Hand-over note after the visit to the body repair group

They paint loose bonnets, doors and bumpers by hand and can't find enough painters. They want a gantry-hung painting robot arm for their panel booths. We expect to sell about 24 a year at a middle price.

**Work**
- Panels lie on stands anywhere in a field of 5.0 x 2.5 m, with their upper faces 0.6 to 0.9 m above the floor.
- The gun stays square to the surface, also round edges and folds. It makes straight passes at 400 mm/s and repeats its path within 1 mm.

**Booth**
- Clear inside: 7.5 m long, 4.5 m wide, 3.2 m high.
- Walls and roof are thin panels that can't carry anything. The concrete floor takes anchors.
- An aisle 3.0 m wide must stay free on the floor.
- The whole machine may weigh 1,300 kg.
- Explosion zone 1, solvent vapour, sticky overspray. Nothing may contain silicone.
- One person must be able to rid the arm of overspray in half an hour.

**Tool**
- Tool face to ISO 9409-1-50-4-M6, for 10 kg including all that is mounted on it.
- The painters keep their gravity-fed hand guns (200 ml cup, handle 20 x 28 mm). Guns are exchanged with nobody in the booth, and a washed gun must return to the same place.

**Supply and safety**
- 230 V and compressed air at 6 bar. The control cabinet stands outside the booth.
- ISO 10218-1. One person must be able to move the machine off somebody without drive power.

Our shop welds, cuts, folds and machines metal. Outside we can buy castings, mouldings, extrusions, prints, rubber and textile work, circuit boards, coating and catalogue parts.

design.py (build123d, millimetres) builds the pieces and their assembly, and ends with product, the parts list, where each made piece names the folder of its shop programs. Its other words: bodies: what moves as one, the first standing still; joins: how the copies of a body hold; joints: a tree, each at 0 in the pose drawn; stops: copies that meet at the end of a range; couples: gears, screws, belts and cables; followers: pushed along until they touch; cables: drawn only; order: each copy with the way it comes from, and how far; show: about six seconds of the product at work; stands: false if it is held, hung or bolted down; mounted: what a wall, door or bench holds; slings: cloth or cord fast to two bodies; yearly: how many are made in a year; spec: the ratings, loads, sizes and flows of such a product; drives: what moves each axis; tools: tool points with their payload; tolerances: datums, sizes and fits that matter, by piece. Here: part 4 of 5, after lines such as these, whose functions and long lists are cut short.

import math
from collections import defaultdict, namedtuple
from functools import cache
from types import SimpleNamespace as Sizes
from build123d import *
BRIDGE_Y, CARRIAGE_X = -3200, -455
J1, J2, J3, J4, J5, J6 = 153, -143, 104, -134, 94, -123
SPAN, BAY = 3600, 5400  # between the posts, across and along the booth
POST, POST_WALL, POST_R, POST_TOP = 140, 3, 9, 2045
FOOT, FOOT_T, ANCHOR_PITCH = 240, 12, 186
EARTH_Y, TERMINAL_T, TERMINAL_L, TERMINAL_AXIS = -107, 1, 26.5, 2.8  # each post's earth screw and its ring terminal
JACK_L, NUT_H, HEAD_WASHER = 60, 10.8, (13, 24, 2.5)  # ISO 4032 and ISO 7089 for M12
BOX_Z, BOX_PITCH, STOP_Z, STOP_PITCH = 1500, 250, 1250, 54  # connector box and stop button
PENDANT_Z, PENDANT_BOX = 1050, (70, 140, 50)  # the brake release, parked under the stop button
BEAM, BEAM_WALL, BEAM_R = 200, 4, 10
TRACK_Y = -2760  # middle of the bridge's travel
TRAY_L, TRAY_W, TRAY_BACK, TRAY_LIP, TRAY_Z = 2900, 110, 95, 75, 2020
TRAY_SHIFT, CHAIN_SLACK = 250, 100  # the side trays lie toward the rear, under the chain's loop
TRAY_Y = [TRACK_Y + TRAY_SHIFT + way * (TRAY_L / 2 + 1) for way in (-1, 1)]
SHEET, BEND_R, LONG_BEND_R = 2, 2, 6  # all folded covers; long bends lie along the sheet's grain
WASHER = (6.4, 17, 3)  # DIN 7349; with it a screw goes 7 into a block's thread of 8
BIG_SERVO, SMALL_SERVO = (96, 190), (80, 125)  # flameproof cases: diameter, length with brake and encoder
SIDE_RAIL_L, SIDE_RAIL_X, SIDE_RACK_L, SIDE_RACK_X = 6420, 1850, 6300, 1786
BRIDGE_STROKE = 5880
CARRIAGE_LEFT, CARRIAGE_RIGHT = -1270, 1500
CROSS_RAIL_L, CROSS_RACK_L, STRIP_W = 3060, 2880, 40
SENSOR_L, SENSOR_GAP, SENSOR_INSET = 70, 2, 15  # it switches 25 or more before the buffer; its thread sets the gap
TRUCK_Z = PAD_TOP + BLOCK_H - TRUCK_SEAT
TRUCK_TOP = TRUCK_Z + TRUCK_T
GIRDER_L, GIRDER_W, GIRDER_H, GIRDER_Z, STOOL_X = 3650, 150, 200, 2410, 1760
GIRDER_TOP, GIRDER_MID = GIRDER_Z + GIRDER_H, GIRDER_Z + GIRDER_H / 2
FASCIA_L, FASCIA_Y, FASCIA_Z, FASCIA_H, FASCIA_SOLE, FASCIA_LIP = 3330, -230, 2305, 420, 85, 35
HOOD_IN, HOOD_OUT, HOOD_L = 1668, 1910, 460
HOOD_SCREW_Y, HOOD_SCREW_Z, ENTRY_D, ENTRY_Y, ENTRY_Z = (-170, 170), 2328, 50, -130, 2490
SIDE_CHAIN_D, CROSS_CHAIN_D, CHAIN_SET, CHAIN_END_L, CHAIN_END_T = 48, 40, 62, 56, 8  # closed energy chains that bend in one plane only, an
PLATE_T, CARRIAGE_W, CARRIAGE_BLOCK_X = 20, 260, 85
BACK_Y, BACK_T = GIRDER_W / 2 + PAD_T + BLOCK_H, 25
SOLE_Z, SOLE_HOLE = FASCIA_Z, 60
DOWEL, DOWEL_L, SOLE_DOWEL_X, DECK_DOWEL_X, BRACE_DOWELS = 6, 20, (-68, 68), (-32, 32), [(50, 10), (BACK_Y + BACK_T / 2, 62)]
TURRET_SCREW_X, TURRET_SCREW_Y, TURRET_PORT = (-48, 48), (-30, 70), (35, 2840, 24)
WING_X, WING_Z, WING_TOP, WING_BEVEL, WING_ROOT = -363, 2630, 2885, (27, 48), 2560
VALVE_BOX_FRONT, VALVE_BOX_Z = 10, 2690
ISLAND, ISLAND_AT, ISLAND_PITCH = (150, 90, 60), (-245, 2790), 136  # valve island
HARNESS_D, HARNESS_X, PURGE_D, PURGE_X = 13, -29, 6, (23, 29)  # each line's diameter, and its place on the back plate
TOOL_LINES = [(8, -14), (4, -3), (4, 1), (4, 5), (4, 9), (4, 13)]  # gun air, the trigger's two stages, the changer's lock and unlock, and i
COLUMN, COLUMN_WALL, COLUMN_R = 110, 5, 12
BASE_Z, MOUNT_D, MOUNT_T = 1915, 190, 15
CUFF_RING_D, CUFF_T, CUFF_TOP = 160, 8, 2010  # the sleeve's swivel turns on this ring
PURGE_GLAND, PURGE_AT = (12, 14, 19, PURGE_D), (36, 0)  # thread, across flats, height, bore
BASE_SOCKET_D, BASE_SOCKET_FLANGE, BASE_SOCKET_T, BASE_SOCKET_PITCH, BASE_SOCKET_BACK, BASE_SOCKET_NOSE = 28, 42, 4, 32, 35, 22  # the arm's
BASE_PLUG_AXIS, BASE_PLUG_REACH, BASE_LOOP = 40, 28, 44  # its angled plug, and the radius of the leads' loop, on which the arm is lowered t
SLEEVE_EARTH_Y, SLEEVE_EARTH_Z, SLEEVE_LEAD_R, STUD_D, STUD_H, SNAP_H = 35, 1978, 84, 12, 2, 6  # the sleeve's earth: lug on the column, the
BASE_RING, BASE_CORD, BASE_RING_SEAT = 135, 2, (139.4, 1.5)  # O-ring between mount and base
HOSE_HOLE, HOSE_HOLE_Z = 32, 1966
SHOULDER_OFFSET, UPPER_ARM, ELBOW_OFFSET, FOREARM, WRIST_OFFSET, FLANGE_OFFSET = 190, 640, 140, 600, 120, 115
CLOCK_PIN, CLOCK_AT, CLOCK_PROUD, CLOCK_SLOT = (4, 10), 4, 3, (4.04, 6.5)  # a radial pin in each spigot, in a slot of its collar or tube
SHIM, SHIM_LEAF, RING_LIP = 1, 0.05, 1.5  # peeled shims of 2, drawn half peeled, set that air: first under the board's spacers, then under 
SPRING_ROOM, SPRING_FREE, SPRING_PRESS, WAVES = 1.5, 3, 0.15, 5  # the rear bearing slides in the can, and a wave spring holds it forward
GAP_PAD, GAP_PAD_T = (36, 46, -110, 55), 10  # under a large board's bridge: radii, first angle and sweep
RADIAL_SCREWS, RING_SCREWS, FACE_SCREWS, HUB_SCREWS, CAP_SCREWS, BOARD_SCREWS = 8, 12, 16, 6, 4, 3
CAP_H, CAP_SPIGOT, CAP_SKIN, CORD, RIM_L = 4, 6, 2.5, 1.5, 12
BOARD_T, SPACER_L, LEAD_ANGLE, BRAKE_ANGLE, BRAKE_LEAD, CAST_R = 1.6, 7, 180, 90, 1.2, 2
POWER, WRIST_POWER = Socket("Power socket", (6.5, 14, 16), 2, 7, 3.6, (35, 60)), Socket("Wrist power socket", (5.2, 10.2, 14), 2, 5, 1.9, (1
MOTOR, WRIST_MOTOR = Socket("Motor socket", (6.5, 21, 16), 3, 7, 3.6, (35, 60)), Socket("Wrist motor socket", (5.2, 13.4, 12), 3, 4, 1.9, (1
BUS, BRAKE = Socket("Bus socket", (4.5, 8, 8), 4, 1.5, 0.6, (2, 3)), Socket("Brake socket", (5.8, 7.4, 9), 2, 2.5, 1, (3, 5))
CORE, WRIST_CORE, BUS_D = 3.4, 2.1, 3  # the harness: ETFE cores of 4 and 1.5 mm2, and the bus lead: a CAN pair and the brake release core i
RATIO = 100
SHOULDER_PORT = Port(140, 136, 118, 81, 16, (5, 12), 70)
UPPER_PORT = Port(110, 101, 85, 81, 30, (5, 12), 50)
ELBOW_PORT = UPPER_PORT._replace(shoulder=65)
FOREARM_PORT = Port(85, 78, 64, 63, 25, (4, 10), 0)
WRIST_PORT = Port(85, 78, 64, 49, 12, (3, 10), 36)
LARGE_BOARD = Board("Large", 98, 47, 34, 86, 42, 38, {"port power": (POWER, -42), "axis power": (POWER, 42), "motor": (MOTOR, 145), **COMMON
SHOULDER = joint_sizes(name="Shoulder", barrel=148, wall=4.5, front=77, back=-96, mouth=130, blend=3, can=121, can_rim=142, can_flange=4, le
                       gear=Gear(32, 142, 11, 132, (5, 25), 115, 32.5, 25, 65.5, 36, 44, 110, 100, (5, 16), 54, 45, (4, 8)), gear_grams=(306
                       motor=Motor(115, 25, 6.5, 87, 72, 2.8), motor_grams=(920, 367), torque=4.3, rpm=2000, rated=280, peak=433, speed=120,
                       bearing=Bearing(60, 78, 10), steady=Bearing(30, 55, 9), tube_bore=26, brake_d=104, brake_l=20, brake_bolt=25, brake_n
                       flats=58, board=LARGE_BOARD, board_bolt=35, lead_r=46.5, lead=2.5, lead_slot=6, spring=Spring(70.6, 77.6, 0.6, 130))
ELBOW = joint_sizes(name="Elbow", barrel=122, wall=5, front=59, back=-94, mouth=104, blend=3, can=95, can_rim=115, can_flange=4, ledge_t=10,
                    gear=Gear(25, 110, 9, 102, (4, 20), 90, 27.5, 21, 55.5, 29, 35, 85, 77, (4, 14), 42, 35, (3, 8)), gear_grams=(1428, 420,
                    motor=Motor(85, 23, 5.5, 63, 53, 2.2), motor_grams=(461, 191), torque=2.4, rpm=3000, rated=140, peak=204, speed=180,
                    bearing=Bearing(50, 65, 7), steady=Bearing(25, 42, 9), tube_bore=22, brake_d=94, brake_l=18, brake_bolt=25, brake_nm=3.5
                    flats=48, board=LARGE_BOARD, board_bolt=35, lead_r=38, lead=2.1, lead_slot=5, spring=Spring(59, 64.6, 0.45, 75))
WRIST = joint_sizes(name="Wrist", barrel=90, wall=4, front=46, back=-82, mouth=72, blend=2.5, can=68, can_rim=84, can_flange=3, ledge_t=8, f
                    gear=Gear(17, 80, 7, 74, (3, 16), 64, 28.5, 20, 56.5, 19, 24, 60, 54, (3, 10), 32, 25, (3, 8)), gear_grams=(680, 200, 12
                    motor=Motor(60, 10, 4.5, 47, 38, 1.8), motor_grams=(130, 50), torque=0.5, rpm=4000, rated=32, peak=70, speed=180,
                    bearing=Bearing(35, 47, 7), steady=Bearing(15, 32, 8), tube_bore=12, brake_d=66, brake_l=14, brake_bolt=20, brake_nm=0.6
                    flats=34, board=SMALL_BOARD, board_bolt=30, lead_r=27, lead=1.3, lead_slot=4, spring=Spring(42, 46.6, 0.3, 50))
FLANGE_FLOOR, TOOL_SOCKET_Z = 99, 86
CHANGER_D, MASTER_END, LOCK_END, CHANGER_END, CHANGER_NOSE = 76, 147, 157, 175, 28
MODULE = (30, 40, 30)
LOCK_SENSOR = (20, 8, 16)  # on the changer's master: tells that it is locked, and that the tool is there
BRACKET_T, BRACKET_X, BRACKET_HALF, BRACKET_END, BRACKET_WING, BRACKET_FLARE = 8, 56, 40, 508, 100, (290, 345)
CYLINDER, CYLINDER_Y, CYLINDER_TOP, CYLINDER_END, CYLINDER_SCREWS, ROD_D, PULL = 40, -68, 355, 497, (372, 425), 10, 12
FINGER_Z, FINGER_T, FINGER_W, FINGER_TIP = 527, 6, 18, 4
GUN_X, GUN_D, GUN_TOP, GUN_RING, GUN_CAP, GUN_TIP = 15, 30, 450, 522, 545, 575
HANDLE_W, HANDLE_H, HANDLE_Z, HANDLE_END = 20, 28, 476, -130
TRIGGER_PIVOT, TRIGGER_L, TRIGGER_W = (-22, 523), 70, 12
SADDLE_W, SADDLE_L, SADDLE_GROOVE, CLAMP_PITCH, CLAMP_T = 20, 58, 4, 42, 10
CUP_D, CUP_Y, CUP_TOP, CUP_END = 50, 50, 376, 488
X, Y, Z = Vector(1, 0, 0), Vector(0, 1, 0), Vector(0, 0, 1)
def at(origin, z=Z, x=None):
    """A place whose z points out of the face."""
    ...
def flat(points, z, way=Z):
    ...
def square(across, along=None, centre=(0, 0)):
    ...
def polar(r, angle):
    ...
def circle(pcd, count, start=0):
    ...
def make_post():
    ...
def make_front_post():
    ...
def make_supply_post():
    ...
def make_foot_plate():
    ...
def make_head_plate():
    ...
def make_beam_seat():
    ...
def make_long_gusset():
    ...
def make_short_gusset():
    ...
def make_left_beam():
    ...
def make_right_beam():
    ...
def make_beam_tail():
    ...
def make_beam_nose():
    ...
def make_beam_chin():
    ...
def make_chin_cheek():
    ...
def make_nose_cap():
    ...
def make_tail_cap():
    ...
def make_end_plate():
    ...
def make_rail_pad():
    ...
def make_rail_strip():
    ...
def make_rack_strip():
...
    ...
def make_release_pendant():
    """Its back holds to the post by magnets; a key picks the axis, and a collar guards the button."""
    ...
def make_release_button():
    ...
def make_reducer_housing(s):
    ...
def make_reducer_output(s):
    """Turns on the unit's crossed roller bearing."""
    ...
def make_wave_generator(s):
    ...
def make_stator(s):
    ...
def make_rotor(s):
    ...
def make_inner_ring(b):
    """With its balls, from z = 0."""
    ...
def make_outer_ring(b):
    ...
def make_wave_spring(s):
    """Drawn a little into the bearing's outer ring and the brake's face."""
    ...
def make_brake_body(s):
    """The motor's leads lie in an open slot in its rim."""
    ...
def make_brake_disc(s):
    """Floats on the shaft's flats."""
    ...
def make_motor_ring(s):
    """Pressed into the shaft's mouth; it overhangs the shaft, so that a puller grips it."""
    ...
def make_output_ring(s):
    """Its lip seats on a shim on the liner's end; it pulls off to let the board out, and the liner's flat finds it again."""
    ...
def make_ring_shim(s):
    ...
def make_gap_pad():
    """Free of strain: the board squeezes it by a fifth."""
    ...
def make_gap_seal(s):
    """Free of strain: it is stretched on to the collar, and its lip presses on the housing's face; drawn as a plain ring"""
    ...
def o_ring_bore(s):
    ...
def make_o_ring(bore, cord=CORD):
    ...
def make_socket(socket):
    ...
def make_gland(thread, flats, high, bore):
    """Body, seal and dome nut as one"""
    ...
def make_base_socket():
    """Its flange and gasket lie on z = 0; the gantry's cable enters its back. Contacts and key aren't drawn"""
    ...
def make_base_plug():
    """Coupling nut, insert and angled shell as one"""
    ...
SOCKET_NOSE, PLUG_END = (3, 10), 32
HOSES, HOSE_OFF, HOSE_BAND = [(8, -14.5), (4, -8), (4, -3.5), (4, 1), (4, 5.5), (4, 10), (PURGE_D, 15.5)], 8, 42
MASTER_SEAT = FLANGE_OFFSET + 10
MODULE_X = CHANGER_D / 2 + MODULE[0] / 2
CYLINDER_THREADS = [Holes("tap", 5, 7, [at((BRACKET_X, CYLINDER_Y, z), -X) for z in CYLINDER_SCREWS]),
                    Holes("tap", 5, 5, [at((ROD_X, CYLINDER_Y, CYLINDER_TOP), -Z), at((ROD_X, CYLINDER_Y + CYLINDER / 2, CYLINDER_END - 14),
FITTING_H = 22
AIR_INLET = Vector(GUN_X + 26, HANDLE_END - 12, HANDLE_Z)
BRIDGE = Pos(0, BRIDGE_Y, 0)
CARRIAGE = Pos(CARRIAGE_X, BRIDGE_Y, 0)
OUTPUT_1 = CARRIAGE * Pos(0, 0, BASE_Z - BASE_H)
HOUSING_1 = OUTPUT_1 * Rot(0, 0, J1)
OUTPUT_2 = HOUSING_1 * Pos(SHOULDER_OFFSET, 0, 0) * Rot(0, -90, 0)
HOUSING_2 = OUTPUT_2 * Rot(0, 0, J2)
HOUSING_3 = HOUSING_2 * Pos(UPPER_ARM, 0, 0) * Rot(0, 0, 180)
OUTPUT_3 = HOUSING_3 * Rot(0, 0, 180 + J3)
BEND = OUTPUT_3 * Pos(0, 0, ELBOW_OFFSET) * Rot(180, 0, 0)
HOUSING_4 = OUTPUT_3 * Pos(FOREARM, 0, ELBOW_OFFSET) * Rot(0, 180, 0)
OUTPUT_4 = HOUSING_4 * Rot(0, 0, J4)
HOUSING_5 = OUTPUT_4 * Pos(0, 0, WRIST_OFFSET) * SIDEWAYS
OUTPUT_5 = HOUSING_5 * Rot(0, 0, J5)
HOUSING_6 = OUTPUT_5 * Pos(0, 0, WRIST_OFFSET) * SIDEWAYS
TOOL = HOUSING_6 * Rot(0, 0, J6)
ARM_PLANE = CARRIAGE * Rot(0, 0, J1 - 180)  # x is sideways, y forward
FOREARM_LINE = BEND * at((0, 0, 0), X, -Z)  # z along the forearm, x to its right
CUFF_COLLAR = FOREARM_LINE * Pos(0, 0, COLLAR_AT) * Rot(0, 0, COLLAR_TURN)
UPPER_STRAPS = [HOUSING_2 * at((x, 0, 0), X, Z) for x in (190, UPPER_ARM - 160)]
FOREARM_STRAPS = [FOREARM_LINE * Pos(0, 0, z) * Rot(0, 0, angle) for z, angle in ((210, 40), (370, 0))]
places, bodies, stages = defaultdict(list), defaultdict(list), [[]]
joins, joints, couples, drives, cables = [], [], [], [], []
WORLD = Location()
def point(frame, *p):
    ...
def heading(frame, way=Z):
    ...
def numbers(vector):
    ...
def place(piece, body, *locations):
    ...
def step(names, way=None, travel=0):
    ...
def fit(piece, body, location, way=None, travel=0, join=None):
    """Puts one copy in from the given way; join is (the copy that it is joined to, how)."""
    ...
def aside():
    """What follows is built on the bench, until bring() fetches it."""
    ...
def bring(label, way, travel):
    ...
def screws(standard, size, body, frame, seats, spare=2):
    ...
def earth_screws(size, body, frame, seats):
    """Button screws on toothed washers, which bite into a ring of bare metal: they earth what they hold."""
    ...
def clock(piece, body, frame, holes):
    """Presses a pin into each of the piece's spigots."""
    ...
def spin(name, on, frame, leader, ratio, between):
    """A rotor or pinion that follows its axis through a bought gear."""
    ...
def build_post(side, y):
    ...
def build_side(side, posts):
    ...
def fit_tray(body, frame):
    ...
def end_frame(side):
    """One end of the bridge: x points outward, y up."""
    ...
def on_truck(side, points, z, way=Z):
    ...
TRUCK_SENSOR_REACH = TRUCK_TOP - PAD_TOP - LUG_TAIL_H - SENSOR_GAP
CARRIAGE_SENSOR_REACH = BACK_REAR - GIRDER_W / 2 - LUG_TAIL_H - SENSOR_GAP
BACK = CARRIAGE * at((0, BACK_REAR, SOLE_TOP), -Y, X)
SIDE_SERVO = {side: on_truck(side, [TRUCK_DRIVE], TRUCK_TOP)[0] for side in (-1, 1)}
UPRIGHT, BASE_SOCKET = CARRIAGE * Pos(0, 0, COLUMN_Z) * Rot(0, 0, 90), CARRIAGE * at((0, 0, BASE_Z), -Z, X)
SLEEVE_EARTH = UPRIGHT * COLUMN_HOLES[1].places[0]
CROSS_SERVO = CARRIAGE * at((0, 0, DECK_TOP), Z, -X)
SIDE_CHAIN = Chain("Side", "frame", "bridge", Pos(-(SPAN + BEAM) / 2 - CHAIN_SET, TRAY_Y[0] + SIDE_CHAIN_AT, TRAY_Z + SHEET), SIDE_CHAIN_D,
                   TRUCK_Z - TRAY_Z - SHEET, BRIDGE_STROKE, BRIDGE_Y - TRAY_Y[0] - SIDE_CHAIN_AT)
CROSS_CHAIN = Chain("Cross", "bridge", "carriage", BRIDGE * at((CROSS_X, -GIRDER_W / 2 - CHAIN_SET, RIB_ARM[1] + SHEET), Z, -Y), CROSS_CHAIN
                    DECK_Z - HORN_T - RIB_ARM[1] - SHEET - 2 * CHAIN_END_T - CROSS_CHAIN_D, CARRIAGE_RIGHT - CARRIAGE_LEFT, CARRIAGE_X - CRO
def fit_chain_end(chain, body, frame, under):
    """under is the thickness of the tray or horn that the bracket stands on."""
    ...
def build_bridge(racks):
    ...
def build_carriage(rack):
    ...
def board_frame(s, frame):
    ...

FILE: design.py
def build_joint(name, s, case, port, inner, outer, frame, output, way, travel, limits, leads=False):
    """inner is the body that carries the housing, outer the one on the output; leads: the housing is the moving side.
    It comes apart from the cap: output ring, board, motor ring, brake, spring and rear bearing; then collar and liner draw out, and the reducer with shaft and rotor."""
    up, rotor, part = heading(frame), name + " rotor", s.name + " "
    aside()
    clock(fit(case, inner, frame), inner, frame, housing_holes(s, port))
    can = fit(part + "can", inner, frame, up, 160)
    stator = fit(part + "stator", inner, frame, up, 120, (can, "glue"))
    aside()
    gear = place(part + "reducer housing", inner, frame) + place(part + "reducer output", outer, output) + place(part + "wave generator", rotor, frame)
    step(gear)
    shaft = fit(part + "rotor shaft", rotor, frame, -up, 20)
    screws("ISO4762", s.gear.hub_bolt, rotor, frame, flat(circle(s.gear.hub_pcd, HUB_SCREWS), s.hub - 4, -Z))
    magnets = fit(part + "rotor", rotor, frame, -up, 90, (shaft, "glue"))
    bring(name + " gear", up, 160)
    screws("ISO4762", s.gear.bolt, inner, frame, flat(circle(s.gear.pcd, RING_SCREWS), s.seat + s.gear.flange))
    seat = frame * Pos(0, 0, s.can_end + SPRING_ROOM)
    rear = place(part + "rear bearing outer ring", inner, seat) + place(part + "rear bearing inner ring", rotor, seat)
    step(rear, -up, 80)  # pressed on by its inner ring, against a mandrel under the wave generator
    fit(part + "wave spring", inner, frame, -up, 70)
    aside()
    ring = fit(part + "collar", outer, output)
    tube = fit(part + "liner", outer, output, -up, 30, (ring, "glue"))
    fit(part + "gap seal", outer, output, -up, 140, (ring, "press"))
    bring(name + " collar", up, 170)
    screws("ISO4762", s.gear.face_bolt, outer, output, collar_holes(s)[0].places)
    seat = frame * Pos(0, 0, s.steady_end)
    steady = place(part + "liner bearing outer ring", rotor, seat) + place(part + "liner bearing inner ring", outer, seat)
    step(steady, -up, 60)
    brake = place(part + "brake", inner, frame) + place(part + "brake disc", rotor, frame)
    step(brake, -up, 80)
    screws("ISO4762", (3, s.brake_bolt), inner, frame, flat(brake_screws(s), s.brake_end, -Z))
    joins.extend([[rear[1], shaft, "press"], [steady[0], shaft, "press"]])
    fit(part + "motor encoder ring", rotor, frame, -up, 50, (shaft, "press"))
    step(place("Board shim", inner, *(frame * seat for seat in flat(board_screws(s.board), s.brake_end - SHIM))), -up, 50)  # peeled to the motor ring's depth, as gauged
    step(place("Board spacer", inner, *(frame * seat for seat in flat(board_screws(s.board), s.board_top))), -up, 50)
    if s.board is LARGE_BOARD:
        fit("Gap pad", inner, frame * Pos(0, 0, s.brake_end) * Rot(0, 0, GAP_PAD[2]), -up, 50, (brake[0], "glue"))
    aside()
    board = fit(s.board.name + " drive board", inner, board_frame(s, frame))
    for socket, angle in s.board.sockets.values():
        fit(socket.name, inner, board_frame(s, frame) * Rot(0, 0, angle) * Pos(s.board.socket_r, 0, BOARD_T), -up, 20, (board, "solder"))
    bring(name + " board", -up, 50)
    screws("ISO4762", (3, s.board_bolt), inner, board_frame(s, frame), flat(board_screws(s.board), BOARD_T))
    aside()
    encoder = fit(part + "output encoder ring", outer, output)
    fit(part + "ring shim", outer, output, up, 20)  # peeled to the height of the liner's end over the board, as gauged
    bring(name + " output ring", -up, 40)
    joins.append([encoder, tube, "press"])
    bring(name, way, travel)
    joints.append({"name": name, "type": "hinge", "on": outer if leads else inner, "moves": inner if leads else outer, "at": numbers(frame.position), "axis": numbers(up), "range": limits})
    spin(rotor, inner, frame, name, RATIO if leads else -RATIO, [gear[2], gear[1]])
    drives.append({"joint": name, "by": [stator, magnets], "rated": s.rated, "peak": s.peak, "speed": s.speed, "brake": True})


ARM_JOINTS = [(SHOULDER, HOUSING_1, "shoulder"), (SHOULDER, HOUSING_2, "upper arm"), (ELBOW, HOUSING_3, "upper arm"), (WRIST, HOUSING_4, "forearm"), (WRIST, HOUSING_5, "wrist 1"), (WRIST, HOUSING_6, "wrist 2")]


def close_arm():
    """The caps go on last, when the harness is threaded and plugged in."""
    for k, (s, frame, body) in enumerate(ARM_JOINTS):
        aside()
        fit(s.name + " cap", body, frame)
        fit(s.name + " O-ring", body, frame * Pos(0, 0, s.back + 3), heading(frame), 10)
        bring(f"J{k + 1} cap", -heading(frame), 20)
        screws("ISO10642", (3, 10), body, frame, cap_holes(s)[0].places)


def collar_screws(s, body, output):
    screws("ISO10642", s.port.screw, body, output, collar_holes(s)[1].places)


def build_arm():
    turn = [-180, 180]  # all that sleeve and hoses allow; the controller's zones keep the arm off column, bridge, beams and itself
    build_joint("J1", SHOULDER, "Base housing", SHOULDER_PORT, "shoulder", "carriage", HOUSING_1, OUTPUT_1, -Z, 40, turn, True)
    collar_screws(SHOULDER, "carriage", OUTPUT_1)
    build_joint("J2", SHOULDER, "Shoulder housing", UPPER_PORT, "upper arm", "shoulder", HOUSING_2, OUTPUT_2, -heading(HOUSING_2), 40, [-360 - J2, -J2], True)
    collar_screws(SHOULDER, "shoulder", OUTPUT_2)
    upper = HOUSING_2 * Pos(UPPER_PORT.shoulder, 0, 0) * SIDEWAYS
    fit("Upper arm tube", "upper arm", upper, heading(upper), 50)
    screws("ISO10642", UPPER_PORT.screw, "upper arm", upper, link_holes(*UPPER_LINK)[0].places)
    build_joint("J3", ELBOW, "Elbow housing", ELBOW_PORT, "upper arm", "forearm", HOUSING_3, OUTPUT_3, heading(upper), 50, [-165 - J3, 165 - J3])
    screws("ISO10642", ELBOW_PORT.screw, "upper arm", upper, link_holes(*UPPER_LINK)[1].places)
    aside()
    clock(fit("Elbow bend", "forearm", BEND), "forearm", BEND, BEND_HOLES)
    bring("bend", heading(HOUSING_3), 40)
    collar_screws(ELBOW, "forearm", OUTPUT_3)
    fore = BEND * Pos(FOREARM_PORT.shoulder, 0, 0) * SIDEWAYS
    tube = fit("Forearm tube", "forearm", fore, heading(fore), 50)
    fit("Cuff collar", "forearm", CUFF_COLLAR, heading(fore), 50, (tube, "press"))
    screws("ISO10642", FOREARM_PORT.screw, "forearm", fore, link_holes(*FOREARM_LINK)[0].places)
    build_joint("J4", WRIST, "Wrist housing", WRIST_PORT, "forearm", "wrist 1", HOUSING_4, OUTPUT_4, heading(fore), 40, turn)
    screws("ISO10642", WRIST_PORT.screw, "forearm", fore, link_holes(*FOREARM_LINK)[1].places)
    build_joint("J5", WRIST, "Wrist housing", WRIST_PORT, "wrist 1", "wrist 2", HOUSING_5, OUTPUT_5, heading(HOUSING_4), 40, turn)
    collar_screws(WRIST, "wrist 1", OUTPUT_4)
    build_joint("J6", WRIST, "Wrist housing", WRIST_PORT, "wrist 2", "tool", HOUSING_6, TOOL, heading(HOUSING_5), 40, turn)
    collar_screws(WRIST, "wrist 2", OUTPUT_5)
    aside()
    clock(fit("Tool flange", "tool", TOOL), "tool", TOOL, FLANGE_HOLES)
    bring("flange", heading(TOOL), 40)
    collar_screws(WRIST, "tool", TOOL)
    for piece, seat in (("Tool socket", TOOL_SOCKET), ("Tool plug", TOOL_SOCKET), ("Purge fitting", PURGE_OUTLET)):
        fit(piece, "tool", TOOL * seat, heading(TOOL * seat), 20)
    close_arm()


SADDLE = TOOL * at((BRACKET_IN, CYLINDER_Y, HANDLE_Z), -X, Z)
GUN_CLAMP = SADDLE * Pos(0, 0, SADDLE_H - SADDLE_GROOVE + HANDLE_W)
GUN_EARTH = GUN_CLAMP * Pos(*CLAMP_SCREWS[0], CLAMP_T) * Rot(0, 0, -90)


def build_tool():
    out, right = heading(TOOL), heading(TOOL, X)
    aside()
    changer = place("Changer master", "tool", TOOL) + place("Changer ring", "tool", TOOL) + place("Air module", "tool", TOOL, TOOL * Rot(0, 0, 180)) + place("Lock sensor", "tool", TOOL)
    step(changer)
    fit("Flange pin", "tool", TOOL * Pos(*FLANGE_PIN, FLANGE_OFFSET - 6), -out, 20, (changer[0], "press"))
    bring("changer", out, 30)
    screws("ISO4762", (6, 16), "tool", TOOL, flat(FLANGE_SCREWS, MASTER_SEAT))
    aside()
    plate = fit("Changer plate", "tool", TOOL)
    for piece, seat in zip(("Flange pin", "Diamond pin"), flat(BRACKET_PINS, CHANGER_END - 6)):
        fit(piece, "tool", TOOL * seat, out, 20, (plate, "press"))
    bracket = fit("Tool bracket", "tool", TOOL * at((0, 0, CHANGER_END), -Y, X), out, 30)
    screws("ISO4762", (6, 16), "tool", TOOL, flat(FLANGE_SCREWS, CHANGER_END + BRACKET_T))
    pin = fit("Gun pin", "tool", TOOL * at((BRACKET_X, CYLINDER_Y, HANDLE_Z), -X), -right, 20, (bracket, "press"))
    cylinder = place("Trigger cylinder", "tool", TOOL) + place("Trigger rod", "trigger rod", TOOL)
    step(cylinder, right, 30)
    screws("ISO4762", (5, 14), "tool", TOOL, [at((BRACKET_IN, CYLINDER_Y, z), -X) for z in CYLINDER_SCREWS])
    for seat in CYLINDER_THREADS[1].places:
        fit("Push-in fitting", "tool", TOOL * seat, heading(TOOL * seat), 10)
    fit("Gun saddle", "tool", SADDLE, -right, 30, (pin, "press"))
    gun = [place(piece, "tool", TOOL)[0] for piece in ("Spray gun", "Air cap ring", "Air cap")] + [place(piece, "tool", TOOL * Pos(GUN_X, CUP_Y, 0))[0] for piece in ("Cup lid", "Paint cup", "Cup liner")]
    step(gun + place("Gun trigger", "trigger", TOOL), -right, 60)
    fit("Gun clamp", "tool", GUN_CLAMP, -right, 30)
    fit("Gun earth terminal", "tool", GUN_EARTH, -right, 30)
    screws("ISO4762", (5, 60), "tool", WORLD, [GUN_EARTH * Pos(0, 0, TERMINAL_T), GUN_CLAMP * CLAMP_HOLES.places[1]])
    finger = TOOL * Pos(ROD_X, CYLINDER_Y, FINGER_Z)
    fit("Trigger finger", "trigger rod", finger, out, 30)
    screws("ISO4762", (5, 12), "trigger rod", finger, FINGER_HOLES.places)
    bring("tool", out, 40)
    joints.append({"name": "trigger pull", "type": "slide", "on": "tool", "moves": "trigger rod", "at": numbers(finger.position), "axis": numbers(-out), "range": [0, PULL]})
    joints.append({"name": "trigger", "type": "hinge", "on": "tool", "moves": "trigger", "at": numbers(point(TOOL, GUN_X, *TRIGGER_PIVOT)), "axis": numbers(right), "range": [0, 20]})
    drives.append({"joint": "trigger pull", "by": cylinder, "rated": 125, "peak": 125, "speed": 100})  # 6 bar on the rod's side of a piston of 20, less its spring


def sleeve_frame(length):
    across = Vector(length.end.aside - length.start.aside, length.end.forward - length.start.forward).normalized() if seam_distance(length) else X
    return ARM_PLANE * at((length.start.aside, length.start.forward, 0), across.cross(Z), across)


def seam_frame(seam):
    return ARM_PLANE * Pos(seam.aside, seam.forward, seam.z)


def stud_frame():
    """On the inner face of the base's front panel, just under its top seam."""
    (before, high, after), (_, low, _) = (rib[STUD_AT - 1:STUD_AT + 2] for rib in cloth_ribs(BASE_SLEEVE, 1)[:2])
    inward = (after - before).cross(low - high).normalized()
    return sleeve_frame(BASE_SLEEVE) * at((high + low) / 2 + inward * 0.1, inward, inward.cross(high - low))


SLEEVES = [("Base", BASE_SLEEVE, "shoulder", None), ("Shoulder", SHOULDER_SLEEVE, "shoulder", "upper arm"), ("Upper", UPPER_SLEEVE, "upper arm", "shoulder"),
           ("Elbow", ELBOW_SLEEVE, "upper arm", "forearm"), ("Forearm", FOREARM_SLEEVE, "forearm", "upper arm")]
SLEEVE_STUD, slings = stud_frame(), []


def tie_on(piece, body, location, *round_):
    name, = place(piece, body, location)
    stages[-1].append({"put": [name], "in_place": "tied"})
    joins.extend([name, other, "tie"] for other in round_)
    return name


def build_sleeve():
    for piece, body, tube, straps in (("Upper hose strap", "upper arm", "Upper arm tube-1", UPPER_STRAPS), ("Forearm hose strap", "forearm", "Forearm tube-1", FOREARM_STRAPS)):
        for strap in straps:
            tie_on(piece, body, strap, tube)
    cuff = CARRIAGE * Pos(0, 0, CUFF_TOP - CUFF_T)
    halves = [fit("Swivel half", "shoulder", cuff * Rot(0, 0, angle), Vector(polar(1, angle + 90)), 100) for angle in (0, 180)]
    before = top = tie_on("Base cuff", "shoulder", seam_frame(CUFF_SEAM))
    for name, length, body, other in SLEEVES:
        frame = sleeve_frame(length)
        front = fit(name + " sleeve front", body, frame, heading(frame), 300, (before, "sew"))
        if length is BASE_SLEEVE:
            step(place("Sleeve stud", body, SLEEVE_STUD) + place("Sleeve snap", body, SLEEVE_STUD), heading(SLEEVE_STUD), 10)
            joins.append(["Sleeve stud-1", front, "sew"])
        back = fit(name + " sleeve back", body, frame, -heading(frame), 300, (front, "sew"))
        slings.extend([panel_, body, other] for panel_ in (front, back) if other)
        before = front
    tie_on("Cuff tie", "shoulder", cuff, top, *halves)
    wrist = tie_on("Wrist cuff", "forearm", seam_frame(WRIST_SEAM))
    joins.append([wrist, before, "sew"])
    tie_on("Wrist tie", "forearm", CUFF_COLLAR * Pos(COLLAR_OFF, 0, 0), wrist, "Cuff collar-1")


def build_covers():
    aside()
    turret = CARRIAGE * Pos(0, 0, TURRET_Z)
    wall = fit("Motor housing", "carriage", turret)
    fit("Motor housing lid", "carriage", turret * Pos(0, TURRET_MID, TURRET_H), Z, 30, (wall, "weld"))
    fit("Small grommet", "carriage", turret * TURRET_HOLES[1].places[0], -X, 20, (wall, "snap"))
    bring("motor housing", Z, 230)
    earth_screws((5, 10), "carriage", turret, TURRET_HOLES[0].places)
    aside()
    box = fit("Valve box", "carriage", BACK)
    fit("Valve box front", "carriage", BACK * Pos(0, 0, VALVE_BOX_L), -Y, 30, (box, "weld"))
    bring("valve box", Z, 210)
    earth_screws((5, 10), "carriage", BACK, VALVE_BOX_HOLES.places)
    for side in (-1, 1):
        aside()
        frame = end_frame(side)
        hood = fit("Hood", "bridge", frame)
        for way in (-1, 1):
            fit("Hood cheek", "bridge", frame * Pos(0, 0, way * (HOOD_L - SHEET) / 2 - SHEET / 2), way * heading(frame), 30, (hood, "weld"))
        fit("Grommet", "bridge", frame * HOOD_HOLES[1].places[0], side * X, 20, (hood, "snap"))
        bring("left hood" if side < 0 else "right hood", Z, 420)
        earth_screws((5, 10), "bridge", frame, HOOD_HOLES[0].places)
    fascia = BRIDGE * at((0, FASCIA_Y, FASCIA_Z), X, Y)
    fit("Fascia", "bridge", fascia, -Y, 120)
    earth_screws((5, 10), "bridge", fascia, [seat for holes in FASCIA_HOLES for seat in holes.places])


SUPPLY_POST = Pos(-SPAN / 2, -BAY, 0)
BOX = SUPPLY_POST * at((-POST / 2, 0, BOX_Z), -X, Z)
STOP, RELEASE = (SUPPLY_POST * at((0, -POST / 2, z), -Y, X) for z in (STOP_Z, PENDANT_Z))


def build_supply():
    for y in TRAY_Y:
        fit_tray("frame", at((-(SPAN + BEAM) / 2, y, TRAY_Z), Y, -X))
    fit_chain_end(SIDE_CHAIN, "frame", SIDE_CHAIN.frame, SHEET)
    fit("Connector box", "frame", BOX, -X, 30)
    screws("ISO7380", (4, 8), "frame", BOX, flat([(way * BOX_PITCH / 2, 0) for way in (-1, 1)], 4))
    step(place("Stop station", "frame", STOP) + place("Stop button", "frame", STOP), -Y, 30)
    screws("ISO4762", (4, 10), "frame", STOP, flat([(way * STOP_PITCH / 2, way * STOP_PITCH / 2) for way in (-1, 1)], 5))
    pendant = place("Release pendant", "frame", RELEASE) + place("Release button", "frame", RELEASE * Pos(0, -PENDANT_BOX[1] / 4, PENDANT_BOX[2]))
    step(pendant, -Y, 30)
    joins.append([pendant[0], "Supply post-1", "magnet"])


mounted, side_racks = [], {}
for side_ in (-1, 1):
    posts_ = [build_post(side_, y) for y in (0, -BAY)]
    mounted += [name for _, names in posts_ for name in names]
    side_racks[side_] = build_side(side_, [frame for frame, _ in posts_])
build_supply()
joints.append({"name": "bridge travel", "type": "slide", "on": "frame", "moves": "bridge", "at": [SIDE_RAIL_X, BRIDGE_Y, TRUCK_Z], "axis": [0, 1, 0],
               "range": [TRACK_Y + way * BRIDGE_STROKE / 2 - BRIDGE_Y for way in (-1, 1)]})
joints.append({"name": "carriage travel", "type": "slide", "on": "bridge", "moves": "carriage", "at": [CARRIAGE_X, BRIDGE_Y + BACK_Y, GIRDER_MID], "axis": [1, 0, 0],
               "range": [CARRIAGE_LEFT - CARRIAGE_X, CARRIAGE_RIGHT - CARRIAGE_X]})
build_carriage(build_bridge(side_racks))
build_arm()
build_tool()
build_covers()
build_sleeve()


# ---- Cables and hoses. A route is a list of corners, each (body, point)
def route(body, frame, *corners):
    return [(body, point(frame, *corner)) for corner in corners]


def cable(d, finish, corners, radius=0):
    """Rounds each corner to the radius, three diameters at least, as far as its legs allow."""
    legs = [b - a for (_, a), (_, b) in zip(corners, corners[1:])]
    cuts = [0, *(max(radius, 3.1 * d) * math.tan(math.radians(a.get_angle(b)) / 2) for a, b in zip(legs, legs[1:])), 0]
    shares = [min(1, 0.98 * leg.length / max(a + b, 1e-6)) for leg, a, b in zip(legs, cuts, cuts[1:])]
    through = []
    for k, (body, corner) in enumerate(corners):
        cut = cuts[k] * min(shares[max(k - 1, 0):k + 1])
        for leg, way in [(legs[k - 1], -1)] * (k > 0 and (cut > 0.05 or k == len(legs))) + [(legs[min(k, len(legs) - 1)], 1)] * (k < len(legs)):
            through.append([body, [round(v, 2) for v in corner + leg.normalized() * (way * cut)], [round(v, 4) for v in leg.normalized()]])
    cables.append({"d": d, "finish": finish, "through": through})

def round_loop(chain, across=0, up=0):
    """From a chain's fixed bracket round its loop to the moving one."""
    middle, r, reach = CHAIN_END_T + chain.d / 2, chain.rise / 2, (chain.stroke / 2 + CHAIN_SLACK + chain.end) / 2
    bend = [(across, reach + v, middle + r - u) for u, v in (polar((r - up) / math.cos(math.radians(15)), angle) for angle in range(15, 180, 30))]
    return route(chain.fixed, chain.frame, (across, 0, middle + up), *bend) + route(chain.moving, chain.frame, (across, chain.end, middle + chain.rise - up))


def from_box(lane):
    """Up the supply post, along the tray, through the side chain and into the left hood; the other lines lie in a ring round the first."""
    u, v = polar(13.5 * (lane > 0), 60 * lane)
    loop, top, turn = round_loop(SIDE_CHAIN, u, v), BOX_Z + BOX_L / 2, TRAY_Y[0] - TRAY_L / 2 - 70
    (x, _, low), high = loop[0][1], loop[-1][1].Z
    return (route("frame", WORLD, (x + 30, 2 * v - BAY, top), (x + 30, 2 * v - BAY, top + 70), (x, turn - v, low - 130), (x, turn - v, low)) + loop
            + route("bridge", BRIDGE, (x, ENTRY_Y + v, high), (x, ENTRY_Y + v, ENTRY_Z - u), (-HOOD_OUT + 36, ENTRY_Y + v, ENTRY_Z - u)))


def to_carriage(lane):
    """On from the hood, through the cross chain, and under the valve box."""
    loop = round_loop(CROSS_CHAIN, *square(13.5)[lane])
    y, x = loop[0][1].Y - BRIDGE_Y, -165 - 30 * lane
    return from_box(lane) + route("bridge", BRIDGE, (-HOOD_IN, y, loop[0][1].Z)) + loop + route("carriage", CARRIAGE, (x, y, loop[-1][1].Z), (x, 0, UNDER_BOX))


def down_column(d, x, inside):
    """From under the valve box down the back plate, through the combs, to the given place inside the column."""
    behind, above, below = BACK_Y - d / 2, GIRDER_TOP + 37 + x / 8, GIRDER_Z - 42
    return route("carriage", CARRIAGE, (-CARRIAGE_W / 2 + 10, behind, above), (x, behind, above), (x, behind, below), (*inside, below))


def pole(s, use, k):
    """Where a plug's k-th lead leaves it, in the housing's coordinates; without k, its middle."""
    socket, angle = s.board.sockets[use]
    across = 0 if k is None else (k - (socket.poles - 1) / 2) * socket.pitch
    return Vector(*polar(s.board.socket_r, -angle), s.board_top - BOARD_T - socket.size[2]) + polar(across, 90 - angle)


def harness_end(s, end, k, d):
    """Lead 0 and 1 are the power cores, 2 is the bus. Gives its plug, and the bow under the cap."""
    start = pole(s, end + " bus", None) if k == 2 else pole(s, "wrist feed" if s.board is LARGE_BOARD and d == WRIST_CORE else end + " power", k)
    return start, Vector(start.X, start.Y, s.back - CAP_H + CAP_SKIN + d / 2 + 0.6)


def liner_lane(s, k):
    return circle(s.tube_bore / 3, 3)[k]


def through_liner(s, frame, inner, outer, k, d):
    """From a socket along the joint's axis, where the loose leads twist round each other, to the collar."""
    (start, bow), lane = harness_end(s, "axis", k, d), liner_lane(s, k)
    return route(inner, frame, start, bow, (*lane, bow.Z)) + route(outer, frame, (*lane, s.out + s.floor))


def through_port(s, port, frame, inner, k, d):
    """From the other socket past the board's rim and the can, through the window into the port."""
    start, bow = harness_end(s, "port", k, d)
    gap, aside_ = (max(s.can, s.board.od) / 2 + s.barrel / 2 - s.wall) / 2, 5 * (1 - k)
    return route(inner, frame, start, bow, (*polar(min(gap, s.mouth / 2 - 8), aside_ - 20), bow.Z), (*polar(gap, aside_ - 9), s.board_top), (*polar(gap, aside_ - 6), -2 * d),
                 (port.shoulder + port.length, 0.8 * aside_, 0))


def from_base_plug(k):
    """Most of a turn round the inside of the base, and then to the middle of J1's collar."""
    r, across, low = BASE_LOOP + 4 * k, 4 * (1 - k), BASE_PLUG_AXIS + 22 + 2 * k
    loop = [(*polar(r, angle), BASE_PLUG_AXIS + (low - BASE_PLUG_AXIS) * (150 - angle) / 240) for angle in range(150, -91, -30)]
    lane = point(BASE_SOCKET.inverse() * HOUSING_1, *liner_lane(SHOULDER, k), 0)
    return route("carriage", BASE_SOCKET, (-BASE_PLUG_REACH, across, BASE_PLUG_AXIS), (-r, across, BASE_PLUG_AXIS), *loop, (lane.X, lane.Y, low))


def wire_joint(s, frame, body):
    """Three phase leads pass the can's notch and the brake's slot; with the brake's two, they pass the board's notch to their sockets."""
    for colours, d, r, use in ((("brown", "black", "grey"), s.lead, s.lead_r, "motor"), (("red", "blue"), BRAKE_LEAD, s.lead_r + 3.5, "brake")):
        for k, (colour, lane) in enumerate(zip(colours, circle(1.2 * d, len(colours), 90))):
            down, pin, bow = Vector(polar(r, LEAD_ANGLE)) + lane, pole(s, use, k), pole(s, "motor", k).Z - 3.2 * d - k * d
            beside_slot = down + Y * (s.lead_slot / 2 + 2) + Z * s.brake_end
            start = [down + Z * (s.stack_end - s.motor.overhang)] if use == "motor" else [beside_slot, down + Z * (s.board_top + 1)]
            cable(d, colour + " plastic", route(body, frame, *start, down + Z * bow, (pin.X, pin.Y, bow), pin))


UNDER_BOX, ISLAND_LOW, ISLAND_Y = VALVE_BOX_Z - 22, ISLAND_AT[1] - ISLAND[1] / 2, BACK_Y - 22
SERVO_D, SERVO_CABLE, SIGNAL_CABLE, BLACK, TEAL, EARTH = 12, "orange rubber", "grey rubber", "black rubber", "#2a7f86 plastic", "#9ab526 plastic"


def wire_gantry():
    for chain in (SIDE_CHAIN, CROSS_CHAIN):
        cable(chain.d, "black plastic", round_loop(chain), chain.rise / 2)  # its links aren't drawn
    left, right = (point(BRIDGE.inverse() * SIDE_SERVO[side], *servo_plug(BIG_SERVO)) for side in (-1, 1))
    cable(SERVO_D, SERVO_CABLE, from_box(6) + route("bridge", BRIDGE, (left.X - 42, 10, left.Z - 30), (left.X - 42, left.Y, left.Z), left))
    cable(SERVO_D, SERVO_CABLE, from_box(5) + route("bridge", BRIDGE, (-HOOD_OUT + 36, 0, GIRDER_MID - 30), (right.X + 42, 0, right.Z - 10), (right.X + 42, right.Y, right.Z), right))
    rear, front = (point(BRIDGE.inverse() * seat, 0, 0, SENSOR_L - TRUCK_SENSOR_REACH) for seat in on_truck(-1, TRUCK_SENSORS, TRUCK_TOP))
    cable(4, SIGNAL_CABLE, from_box(4.2) + route("bridge", BRIDGE, front + Z * 50, front))
    cable(4, SIGNAL_CABLE, from_box(3.8) + route("bridge", BRIDGE, (-HOOD_OUT + 20, ENTRY_Y + 50, rear.Z + 30), (-HOOD_OUT + 20, rear.Y, rear.Z + 30), rear + Z * 30, rear))
    motor, (y, z, _) = point(CARRIAGE.inverse() * CROSS_SERVO, *servo_plug(SMALL_SERVO)), TURRET_PORT
    cable(SERVO_D, SERVO_CABLE, to_carriage(0)[:-1] + route("carriage", CARRIAGE, (-165, y, UNDER_BOX), (-165, y, z), (-110, y, z), motor - X * 22, motor))
    for lane, d, finish in ((2, 10, "blue plastic"), (3, 6, SIGNAL_CABLE)):
        x = -205 - 25 * lane
        cable(d, finish, to_carriage(lane) + route("carriage", CARRIAGE, (x, ISLAND_Y, UNDER_BOX), (x, ISLAND_Y, ISLAND_LOW)))
    for k, (x, _) in enumerate(CARRIAGE_SENSORS):
        end, edge = BACK_REAR + SENSOR_L - CARRIAGE_SENSOR_REACH, -300 + 7 * k
        cable(4, SIGNAL_CABLE, route("carriage", CARRIAGE, (x, end, GIRDER_MID), (x, end + 16 + 6 * k, GIRDER_MID), (edge, end + 16, WING_ROOT + 20), (edge, BACK_Y - 9, WING_ROOT + 20), (edge, BACK_Y - 9, ISLAND_LOW)))
    station, inlet = point(STOP, -STOP_BOX / 2, 0, 25), point(BOX, -BOX_L / 2, -32, 25)
    cable(6, SIGNAL_CABLE, route("frame", WORLD, station, (inlet.X, station.Y, station.Z), inlet - Z * 60, inlet))
    foot, inlet = point(RELEASE, 0, -PENDANT_BOX[1] / 2, PENDANT_BOX[2] / 2), point(BOX, -BOX_L / 2, -32, 48)
    cable(8, SIGNAL_CABLE, route("frame", WORLD, foot, foot - Z * 400, (inlet.X, foot.Y, foot.Z - 400), inlet - Z * 150, inlet), 50)  # its coils aren't drawn
    for terminal in places["Earth terminal"]:  # to the booth's earth bar under the grating
        cable(4, EARTH, route("frame", terminal, (0, -TERMINAL_L, TERMINAL_AXIS), (0, -TERMINAL_L - 30, TERMINAL_AXIS), (0, -TERMINAL_L - 30, -FOOT_T)))


def wire_arm():
    socket = route("carriage", BASE_SOCKET, (0, 0, -BASE_SOCKET_BACK))
    cable(HARNESS_D, BLACK, to_carriage(1) + route("carriage", CARRIAGE, (-195, ISLAND_Y - 10, UNDER_BOX - 10)) + down_column(HARNESS_D, HARNESS_X, (0, 0)) + socket)
    for k, finish in enumerate(("red plastic", "black plastic", SIGNAL_CABLE)):
        d, thin = (BUS_D, BUS_D) if k == 2 else (CORE, WRIST_CORE)
        cable(d, finish, from_base_plug(k) + through_liner(SHOULDER, HOUSING_1, "shoulder", "carriage", k, d)[::-1])
        cable(d, finish, through_port(SHOULDER, SHOULDER_PORT, HOUSING_1, "shoulder", k, d)[:-1] + through_liner(SHOULDER, HOUSING_2, "upper arm", "shoulder", k, d)[::-1])
        cable(d, finish, through_port(SHOULDER, UPPER_PORT, HOUSING_2, "upper arm", k, d) + through_port(ELBOW, ELBOW_PORT, HOUSING_3, "upper arm", k, d)[::-1])
        cable(thin, finish, through_liner(ELBOW, HOUSING_3, "upper arm", "forearm", k, thin) + route("forearm", BEND, (0, 4 * (1 - k), 0)) + through_port(WRIST, WRIST_PORT, HOUSING_4, "forearm", k, thin)[::-1])
        cable(thin, finish, through_liner(WRIST, HOUSING_4, "forearm", "wrist 1", k, thin) + through_port(WRIST, WRIST_PORT, HOUSING_5, "wrist 1", k, thin)[-2::-1])
        cable(thin, finish, through_liner(WRIST, HOUSING_5, "wrist 1", "wrist 2", k, thin) + through_port(WRIST, WRIST_PORT, HOUSING_6, "wrist 2", k, thin)[-2::-1])
    cable(BUS_D, SIGNAL_CABLE, through_liner(WRIST, HOUSING_6, "wrist 2", "tool", 2, BUS_D) + route("tool", TOOL, (0, 0, TOOL_SOCKET_Z), point(TOOL_SOCKET, 0, 0, -14)))
    plug, module = point(TOOL_SOCKET, 0, 0, PLUG_END), Vector(-MODULE_X - 2, 0, LOCK_END - MODULE[2])
    cable(3.5, "yellow plastic", route("tool", TOOL, plug, plug - Y * 18, (module.X - 10, plug.Y - 10, plug.Z), (module.X - 5, 0, plug.Z), module - Z * 16, module))
    lug = point(TOOL.inverse() * GUN_EARTH, 0, -TERMINAL_L, TERMINAL_AXIS)
    cable(3, EARTH, route("tool", TOOL, (-MODULE_X, 0, LOCK_END + 14), (-MODULE_X, 0, LOCK_END + 45), (30, -30, 260), (30, lug.Y, 340), lug - Z * 25, lug))
    out, back = ([(*polar(SLEEVE_LEAD_R, angle), z) for angle in angles] for angles, z in (((-25, 0, 25, 55), SLEEVE_EARTH_Z), ((55, 25, 0, -25, -45), SLEEVE_EARTH_Z - 28)))
    cable(3, EARTH, route("carriage", SLEEVE_EARTH, (0, -TERMINAL_L, TERMINAL_AXIS), (0, -TERMINAL_L - 10, TERMINAL_AXIS)) + route("carriage", CARRIAGE, *out)  # its bight lets J1 turn half round each way
          + route("shoulder", CARRIAGE, *back) + route("shoulder", SLEEVE_STUD, (STUD_D + 8, 0, STUD_H + SNAP_H / 2), (STUD_D, 0, STUD_H + SNAP_H / 2)))
    for s, frame, body in ARM_JOINTS:
        wire_joint(s, frame, body)


def from_island(k):
    return route("carriage", CARRIAGE, (-245 + 8 * k, ISLAND_Y + 8, ISLAND_LOW), (-245 + 8 * k, ISLAND_Y + 8, GIRDER_TOP + 40))


def lay_hoses():
    """Gun air, two trigger lines, the changer's lock, unlock and sensor lines and the purge's return run outside the arm, in straps under the sleeve, and loop over the wrist.
    A bight round the base rolls with J1; drawn as if it were fast to the links"""
    in_column, in_bight = [(-6, -3), (-6, 4), (-2, 8), (3, 8), (7, 4), (1, 2.5), (4, -4)], [(85, 0), (92, 0), (96.5, 0), (101, 0), (92, 9), (96.5, 9), (85, 9)]
    ends = [*((BLACK, (MODULE_X + 2 + MODULE[0] / 2, 7 * (k - 2), LOCK_END - MODULE[2] / 2 + 5 * (-1) ** k)) for k in range(5)),
            (SIGNAL_CABLE, (LOCK_SENSOR[0] / 2, CHANGER_D / 2 + 3, MASTER_END - 2 - LOCK_SENSOR[2] / 2)), (TEAL, PURGE_OUTLET.position + X * FITTING_H)]
    for k, ((d, side), x, (u, v), (r, inset), (finish, end)) in enumerate(zip(HOSES, [x for _, x in TOOL_LINES] + [PURGE_X[0]], in_column, in_bight, ends)):
        high, low, band, end = BASE_Z - 34 - inset, BASE_Z - 88 + inset, UPPER_PORT.neck / 2 + HOSE_OFF, Vector(end)
        cable(d, finish, from_island(k) + down_column(d, x, (u, 18 + v))
              + route("carriage", CARRIAGE, (u, 18 + v, HOSE_HOLE_Z + v), (u, COLUMN / 2 + 14, HOSE_HOLE_Z + v), (side, MOUNT_D / 2 + 7, BASE_Z + MOUNT_T + 12), (side, MOUNT_D / 2 + 7, high))
              + route("carriage", CARRIAGE, *((*polar(r, angle), high) for angle in (52, 22, -14)), (*polar(r, -14), low))
              + route("shoulder", CARRIAGE, *((*polar(r, angle), low) for angle in (22, 52, 82)))
              + route("shoulder", ARM_PLANE, (-95 + side, 90, 1798))
              + route("upper arm", HOUSING_2, (130, side, band), (UPPER_ARM - 120, side, band))
              + route("upper arm", ARM_PLANE, (side - 112, 305, 1215))
              + route("forearm", ARM_PLANE, (side - 95, 378, 1135), (side - 50, 465, 1195))
              + [corner for z, angle in ((130, 62), (195, 40), (225, 40), (290, 20), (355, 0), (385, 0), (450, -20), (COLLAR_AT - 12, COLLAR_TURN), (COLLAR_AT + COLLAR_T + 14, COLLAR_TURN))
                 for corner in route("forearm", FOREARM_LINE * Rot(0, 0, angle), (FOREARM_PORT.neck / 2 + HOSE_OFF, -side, z))]
              + route("forearm", ARM_PLANE, (32 + side, 690, 1730), (66 + side, 730, 1815 + 7 * k))
              + route("tool", ARM_PLANE, (46 + side, 850, 1800 + 7 * k), (14 + side, 880, 1650))
              + route("tool", TOOL, (MODULE_X + 70, end.Y, end.Z), end), 36)
    cable(PURGE_D, TEAL, from_island(len(HOSES)) + down_column(PURGE_D, PURGE_X[1], (SOLE_HOLE / 3, 0))
          + route("carriage", CARRIAGE, (SOLE_HOLE / 3, 0, SOLE_Z - 60), (*PURGE_AT, BASE_Z + 80), (*PURGE_AT, BASE_Z - PURGE_GLAND[2])))
    start, (top, side) = LOCK_END + 14, (point(seat, 0, 0, FITTING_H) for seat in CYLINDER_THREADS[1].places)
    cable(8, BLACK, route("tool", TOOL, (MODULE_X + 11, -10, start), (MODULE_X + 15, -13, start + 22), (160, -50, 245), (205, -100, 370), (150, *tuple(AIR_INLET)[1:]), AIR_INLET), 110)
    cable(4, BLACK, route("tool", TOOL, (MODULE_X + 11, 0, start), (MODULE_X + 13, 0, start + 16), (135, -25, 225), (top.X + 30, top.Y, top.Z - 50), top - Z * 16, top), 50)
    cable(4, BLACK, route("tool", TOOL, (MODULE_X + 11, 9, start), (MODULE_X + 13, 10, start + 16), (140, 15, 215), (165, 10, 325), (side.X + 6, side.Y + 30, 350), side + Y * 20, side), 40)


wire_gantry()
wire_arm()
lay_hoses()


def copies(name, piece):
    return [location * piece for location in places[name]]


if __name__ == "__main__":
    assembly = Compound(children=[
        *copies("Foot plate", make_foot_plate()),  # Foot plate
        *copies("Post", make_post()),  # Post
        *copies("Head plate", make_head_plate()),  # Head plate
        *copies("Long gusset", make_long_gusset()),  # Long gusset
        *copies("Short gusset", make_short_gusset()),  # Short gusset
        *copies("Floor anchor", make_floor_anchor()),  # Floor anchor
        *copies("Earth terminal", make_earth_terminal(6.4)),  # Earth terminal
        *copies("Lock washer", make_lock_washer(6)),  # Lock washer
        *copies("Lock washer M4", make_lock_washer(4)),  # Lock washer M4
        *copies("Lock washer M5", make_lock_washer(5)),  # Lock washer M5
        *copies("Supply post", make_supply_post()),  # Supply post
        *copies("Front post", make_front_post()),  # Front post
        *copies("Left beam", make_left_beam()),  # Left beam
        *copies("Beam nose", make_beam_nose()),  # Beam nose
        *copies("Beam chin", make_beam_chin()),  # Beam chin
        *copies("Chin cheek", make_chin_cheek()),  # Chin cheek
        *copies("Nose cap", make_nose_cap()),  # Nose cap
        *copies("Beam tail", make_beam_tail()),  # Beam tail
        *copies("Tail cap", make_tail_cap()),  # Tail cap
        *copies("Beam seat", make_beam_seat()),  # Beam seat
        *copies("Rail pad", make_rail_pad()),  # Rail pad
        *copies("Lock nut", make_lock_nut()),  # Lock nut
        *copies("Washer", make_ring(*HEAD_WASHER[:2], 0, HEAD_WASHER[2], 0.1)),  # Washer
        *copies("Stop lug", make_stop_lug()),  # Stop lug
        *copies("Side rail", make_rail(SIDE_RAIL_L)),  # Side rail
        *copies("Side rail cover", make_rail_cover(SIDE_RAIL_L)),  # Side rail cover
        *copies("Side guide block", make_guide_block()),  # Side guide block
        *copies("Side rack", make_rack(SIDE_RACK_L)),  # Side rack
        *copies("Buffer", make_buffer()),  # Buffer
        *copies("Nose cover", make_nose_cover()),  # Nose cover
        *copies("Beam cover", make_beam_cover()),  # Beam cover
        *copies("Tail cover", make_tail_cover()),  # Tail cover
        *copies("Target", make_target()),  # Target
        *copies("End plate", make_end_plate()),  # End plate
        *copies("Right beam", make_right_beam()),  # Right beam
        *copies("Cable tray", make_cable_tray()),  # Cable tray
        *copies("Side chain end", make_chain_end(SIDE_CHAIN_D)),  # Side chain end
        *copies("Connector box", make_connector_box()),  # Connector box
        *copies("Stop station", make_stop_station()),  # Stop station
        *copies("Stop button", make_stop_button()),  # Stop button
        *copies("Release pendant", make_release_pendant()),  # Release pendant
        *copies("Release button", make_release_button()),  # Release button
        *copies("Girder", make_girder()),  # Girder
        *copies("Stool", make_stool()),  # Stool
        *copies("Truck", make_truck()),  # Truck
        *copies("Striker", make_striker()),  # Striker
        *copies("Rail strip", make_rail_strip()),  # Rail strip
        *copies("Rack strip", make_rack_strip()),  # Rack strip
        *copies("Fascia rib", make_fascia_rib()),  # Fascia rib
        *copies("Cable horn", make_cable_horn()),  # Cable horn
        *copies("Cross rail", make_rail(CROSS_RAIL_L)),  # Cross rail
        *copies("Cross rail cover", make_rail_cover(CROSS_RAIL_L)),  # Cross rail cover
        *copies("Cross guide block", make_guide_block()),  # Cross guide block
        *copies("Cross rack", make_rack(CROSS_RACK_L)),  # Cross rack
        *copies("Cross chain end", make_chain_end(CROSS_CHAIN_D)),  # Cross chain end
        *copies("Thick washer", make_ring(*WASHER[:2], 0, WASHER[2])),  # Thick washer
        *copies("Bridge servo", make_servo_case(BIG_SERVO, 0)),  # Bridge servo
        *copies("Bridge servo output", make_servo_output()),  # Bridge servo output
        *copies("Key", make_key()),  # Key
        *copies("Pinion", make_pinion()),  # Pinion
        *copies("Bridge limit sensor", make_limit_sensor(TRUCK_SENSOR_REACH)),  # Bridge limit sensor
        *copies("Back plate", make_back_plate()),  # Back plate
        *copies("Dowel", make_pin(DOWEL, DOWEL_L)),  # Dowel
        *copies("Hose comb", make_hose_comb()),  # Hose comb
        *copies("Carriage limit sensor", make_limit_sensor(CARRIAGE_SENSOR_REACH)),  # Carriage limit sensor
        *copies("Sole plate", make_sole_plate()),  # Sole plate
        *copies("Brace", make_brace()),  # Brace
        *copies("Deck", make_deck()),  # Deck
        *copies("Carriage servo", make_servo_case(SMALL_SERVO, 90)),  # Carriage servo
        *copies("Carriage servo output", make_servo_output()),  # Carriage servo output
        *copies("Valve island", make_valve_island()),  # Valve island
        *copies("Column", make_column()),  # Column
        *copies("Cuff ring", make_cuff_ring()),  # Cuff ring
        *copies("Column disc", make_column_disc()),  # Column disc
        *copies("Column fin", make_column_fin()),  # Column fin
        *copies("Arm mount", make_arm_mount()),  # Arm mount
        *copies("Column grommet", make_grommet(HOSE_HOLE, COLUMN_WALL)),  # Column grommet
        *copies("Base socket", make_base_socket()),  # Base socket
        *copies("Base plug", make_base_plug()),  # Base plug
        *copies("Sleeve earth terminal", make_earth_terminal(5.3)),  # Sleeve earth terminal
        *copies("Purge gland", make_gland(*PURGE_GLAND)),  # Purge gland
        *copies("Base pin", make_pin(8, 20)),  # Base pin
        *copies("Arm base", make_arm_base()),  # Arm base
        *copies("Base O-ring", make_o_ring(BASE_RING, BASE_CORD)),  # Base O-ring
        *copies("Clocking pin", make_pin(*CLOCK_PIN)),  # Clocking pin
        *copies("Base housing", make_base_housing()),  # Base housing
        *copies("Shoulder can", make_shoulder_can()),  # Shoulder can
        *copies("Shoulder rear bearing outer ring", make_outer_ring(SHOULDER.bearing)),  # Shoulder rear bearing outer ring
        *copies("Shoulder rear bearing inner ring", make_inner_ring(SHOULDER.bearing)),  # Shoulder rear bearing inner ring
        *copies("Shoulder wave spring", make_wave_spring(SHOULDER)),  # Shoulder wave spring
        *copies("Shoulder stator", make_stator(SHOULDER)),  # Shoulder stator
        *copies("Shoulder reducer housing", make_reducer_housing(SHOULDER)),  # Shoulder reducer housing
        *copies("Shoulder reducer output", make_reducer_output(SHOULDER)),  # Shoulder reducer output
        *copies("Shoulder wave generator", make_wave_generator(SHOULDER)),  # Shoulder wave generator
        *copies("Shoulder rotor shaft", make_shoulder_rotor_shaft()),  # Shoulder rotor shaft
        *copies("Shoulder rotor", make_rotor(SHOULDER)),  # Shoulder rotor
        *copies("Shoulder collar", make_shoulder_collar()),  # Shoulder collar
        *copies("Shoulder liner", make_shoulder_liner()),  # Shoulder liner
        *copies("Shoulder gap seal", make_gap_seal(SHOULDER)),  # Shoulder gap seal
        *copies("Shoulder liner bearing outer ring", make_outer_ring(SHOULDER.steady)),  # Shoulder liner bearing outer ring
        *copies("Shoulder liner bearing inner ring", make_inner_ring(SHOULDER.steady)),  # Shoulder liner bearing inner ring
        *copies("Shoulder brake", make_brake_body(SHOULDER)),  # Shoulder brake
        *copies("Shoulder brake disc", make_brake_disc(SHOULDER)),  # Shoulder brake disc
        *copies("Shoulder motor encoder ring", make_motor_ring(SHOULDER)),  # Shoulder motor encoder ring
        *copies("Board shim", make_ring(3.2, 6, 0, SHIM, 0.1)),  # Board shim
        *copies("Board spacer", make_ring(3.2, 6, 0, SPACER_L)),  # Board spacer
        *copies("Large drive board", make_large_drive_board()),  # Large drive board
        *copies("Bus socket", make_socket(BUS)),  # Bus socket
        *copies("Power socket", make_socket(POWER)),  # Power socket
        *copies("Motor socket", make_socket(MOTOR)),  # Motor socket
        *copies("Brake socket", make_socket(BRAKE)),  # Brake socket
        *copies("Wrist power socket", make_socket(WRIST_POWER)),  # Wrist power socket
        *copies("Wrist motor socket", make_socket(WRIST_MOTOR)),  # Wrist motor socket
        *copies("Gap pad", make_gap_pad()),  # Gap pad
        *copies("Shoulder output encoder ring", make_output_ring(SHOULDER)),  # Shoulder output encoder ring
        *copies("Shoulder ring shim", make_ring_shim(SHOULDER)),  # Shoulder ring shim
        *copies("Shoulder cap", make_shoulder_cap()),  # Shoulder cap
        *copies("Shoulder O-ring", make_o_ring(o_ring_bore(SHOULDER))),  # Shoulder O-ring
        *copies("Shoulder housing", make_shoulder_housing()),  # Shoulder housing
        *copies("Upper arm tube", make_upper_arm_tube()),  # Upper arm tube
        *copies("Elbow housing", make_elbow_housing()),  # Elbow housing
        *copies("Elbow can", make_elbow_can()),  # Elbow can
        *copies("Elbow rear bearing outer ring", make_outer_ring(ELBOW.bearing)),  # Elbow rear bearing outer ring
        *copies("Elbow rear bearing inner ring", make_inner_ring(ELBOW.bearing)),  # Elbow rear bearing inner ring
        *copies("Elbow wave spring", make_wave_spring(ELBOW)),  # Elbow wave spring
        *copies("Elbow stator", make_stator(ELBOW)),  # Elbow stator
        *copies("Elbow reducer housing", make_reducer_housing(ELBOW)),  # Elbow reducer housing
        *copies("Elbow reducer output", make_reducer_output(ELBOW)),  # Elbow reducer output
        *copies("Elbow wave generator", make_wave_generator(ELBOW)),  # Elbow wave generator
        *copies("Elbow rotor shaft", make_elbow_rotor_shaft()),  # Elbow rotor shaft
        *copies("Elbow rotor", make_rotor(ELBOW)),  # Elbow rotor
        *copies("Elbow collar", make_elbow_collar()),  # Elbow collar
        *copies("Elbow liner", make_elbow_liner()),  # Elbow liner
        *copies("Elbow gap seal", make_gap_seal(ELBOW)),  # Elbow gap seal
        *copies("Elbow liner bearing outer ring", make_outer_ring(ELBOW.steady)),  # Elbow liner bearing outer ring
        *copies("Elbow liner bearing inner ring", make_inner_ring(ELBOW.steady)),  # Elbow liner bearing inner ring
        *copies("Elbow brake", make_brake_body(ELBOW)),  # Elbow brake
        *copies("Elbow brake disc", make_brake_disc(ELBOW)),  # Elbow brake disc
        *copies("Elbow motor encoder ring", make_motor_ring(ELBOW)),  # Elbow motor encoder ring
        *copies("Elbow output encoder ring", make_output_ring(ELBOW)),  # Elbow output encoder ring
        *copies("Elbow ring shim", make_ring_shim(ELBOW)),  # Elbow ring shim

        *copies("Elbow cap", make_elbow_cap()),  # Elbow cap
        *copies("Elbow O-ring", make_o_ring(o_ring_bore(ELBOW))),  # Elbow O-ring
        *copies("Elbow bend", make_elbow_bend()),  # Elbow bend
        *copies("Forearm tube", make_forearm_tube()),  # Forearm tube
        *copies("Wrist housing", make_wrist_housing()),  # Wrist housing
        *copies("Wrist can", make_wrist_can()),  # Wrist can
        *copies("Wrist rear bearing outer ring", make_outer_ring(WRIST.bearing)),  # Wrist rear bearing outer ring
        *copies("Wrist rear bearing inner ring", make_inner_ring(WRIST.bearing)),  # Wrist rear bearing inner ring
        *copies("Wrist wave spring", make_wave_spring(WRIST)),  # Wrist wave spring
        *copies("Wrist stator", make_stator(WRIST)),  # Wrist stator
        *copies("Wrist reducer housing", make_reducer_housing(WRIST)),  # Wrist reducer housing
        *copies("Wrist reducer output", make_reducer_output(WRIST)),  # Wrist reducer output
        *copies("Wrist wave generator", make_wave_generator(WRIST)),  # Wrist wave generator
        *copies("Wrist rotor shaft", make_wrist_rotor_shaft()),  # Wrist rotor shaft
        *copies("Wrist rotor", make_rotor(WRIST)),  # Wrist rotor
        *copies("Wrist collar", make_wrist_collar()),  # Wrist collar
        *copies("Wrist liner", make_wrist_liner()),  # Wrist liner
        *copies("Wrist gap seal", make_gap_seal(WRIST)),  # Wrist gap seal
        *copies("Wrist liner bearing outer ring", make_outer_ring(WRIST.steady)),  # Wrist liner bearing outer ring
        *copies("Wrist liner bearing inner ring", make_inner_ring(WRIST.steady)),  # Wrist liner bearing inner ring
        *copies("Wrist brake", make_brake_body(WRIST)),  # Wrist brake
        *copies("Wrist brake disc", make_brake_disc(WRIST)),  # Wrist brake disc
        *copies("Wrist motor encoder ring", make_motor_ring(WRIST)),  # Wrist motor encoder ring
        *copies("Small drive board", make_small_drive_board()),  # Small drive board
        *copies("Wrist output encoder ring", make_output_ring(WRIST)),  # Wrist output encoder ring
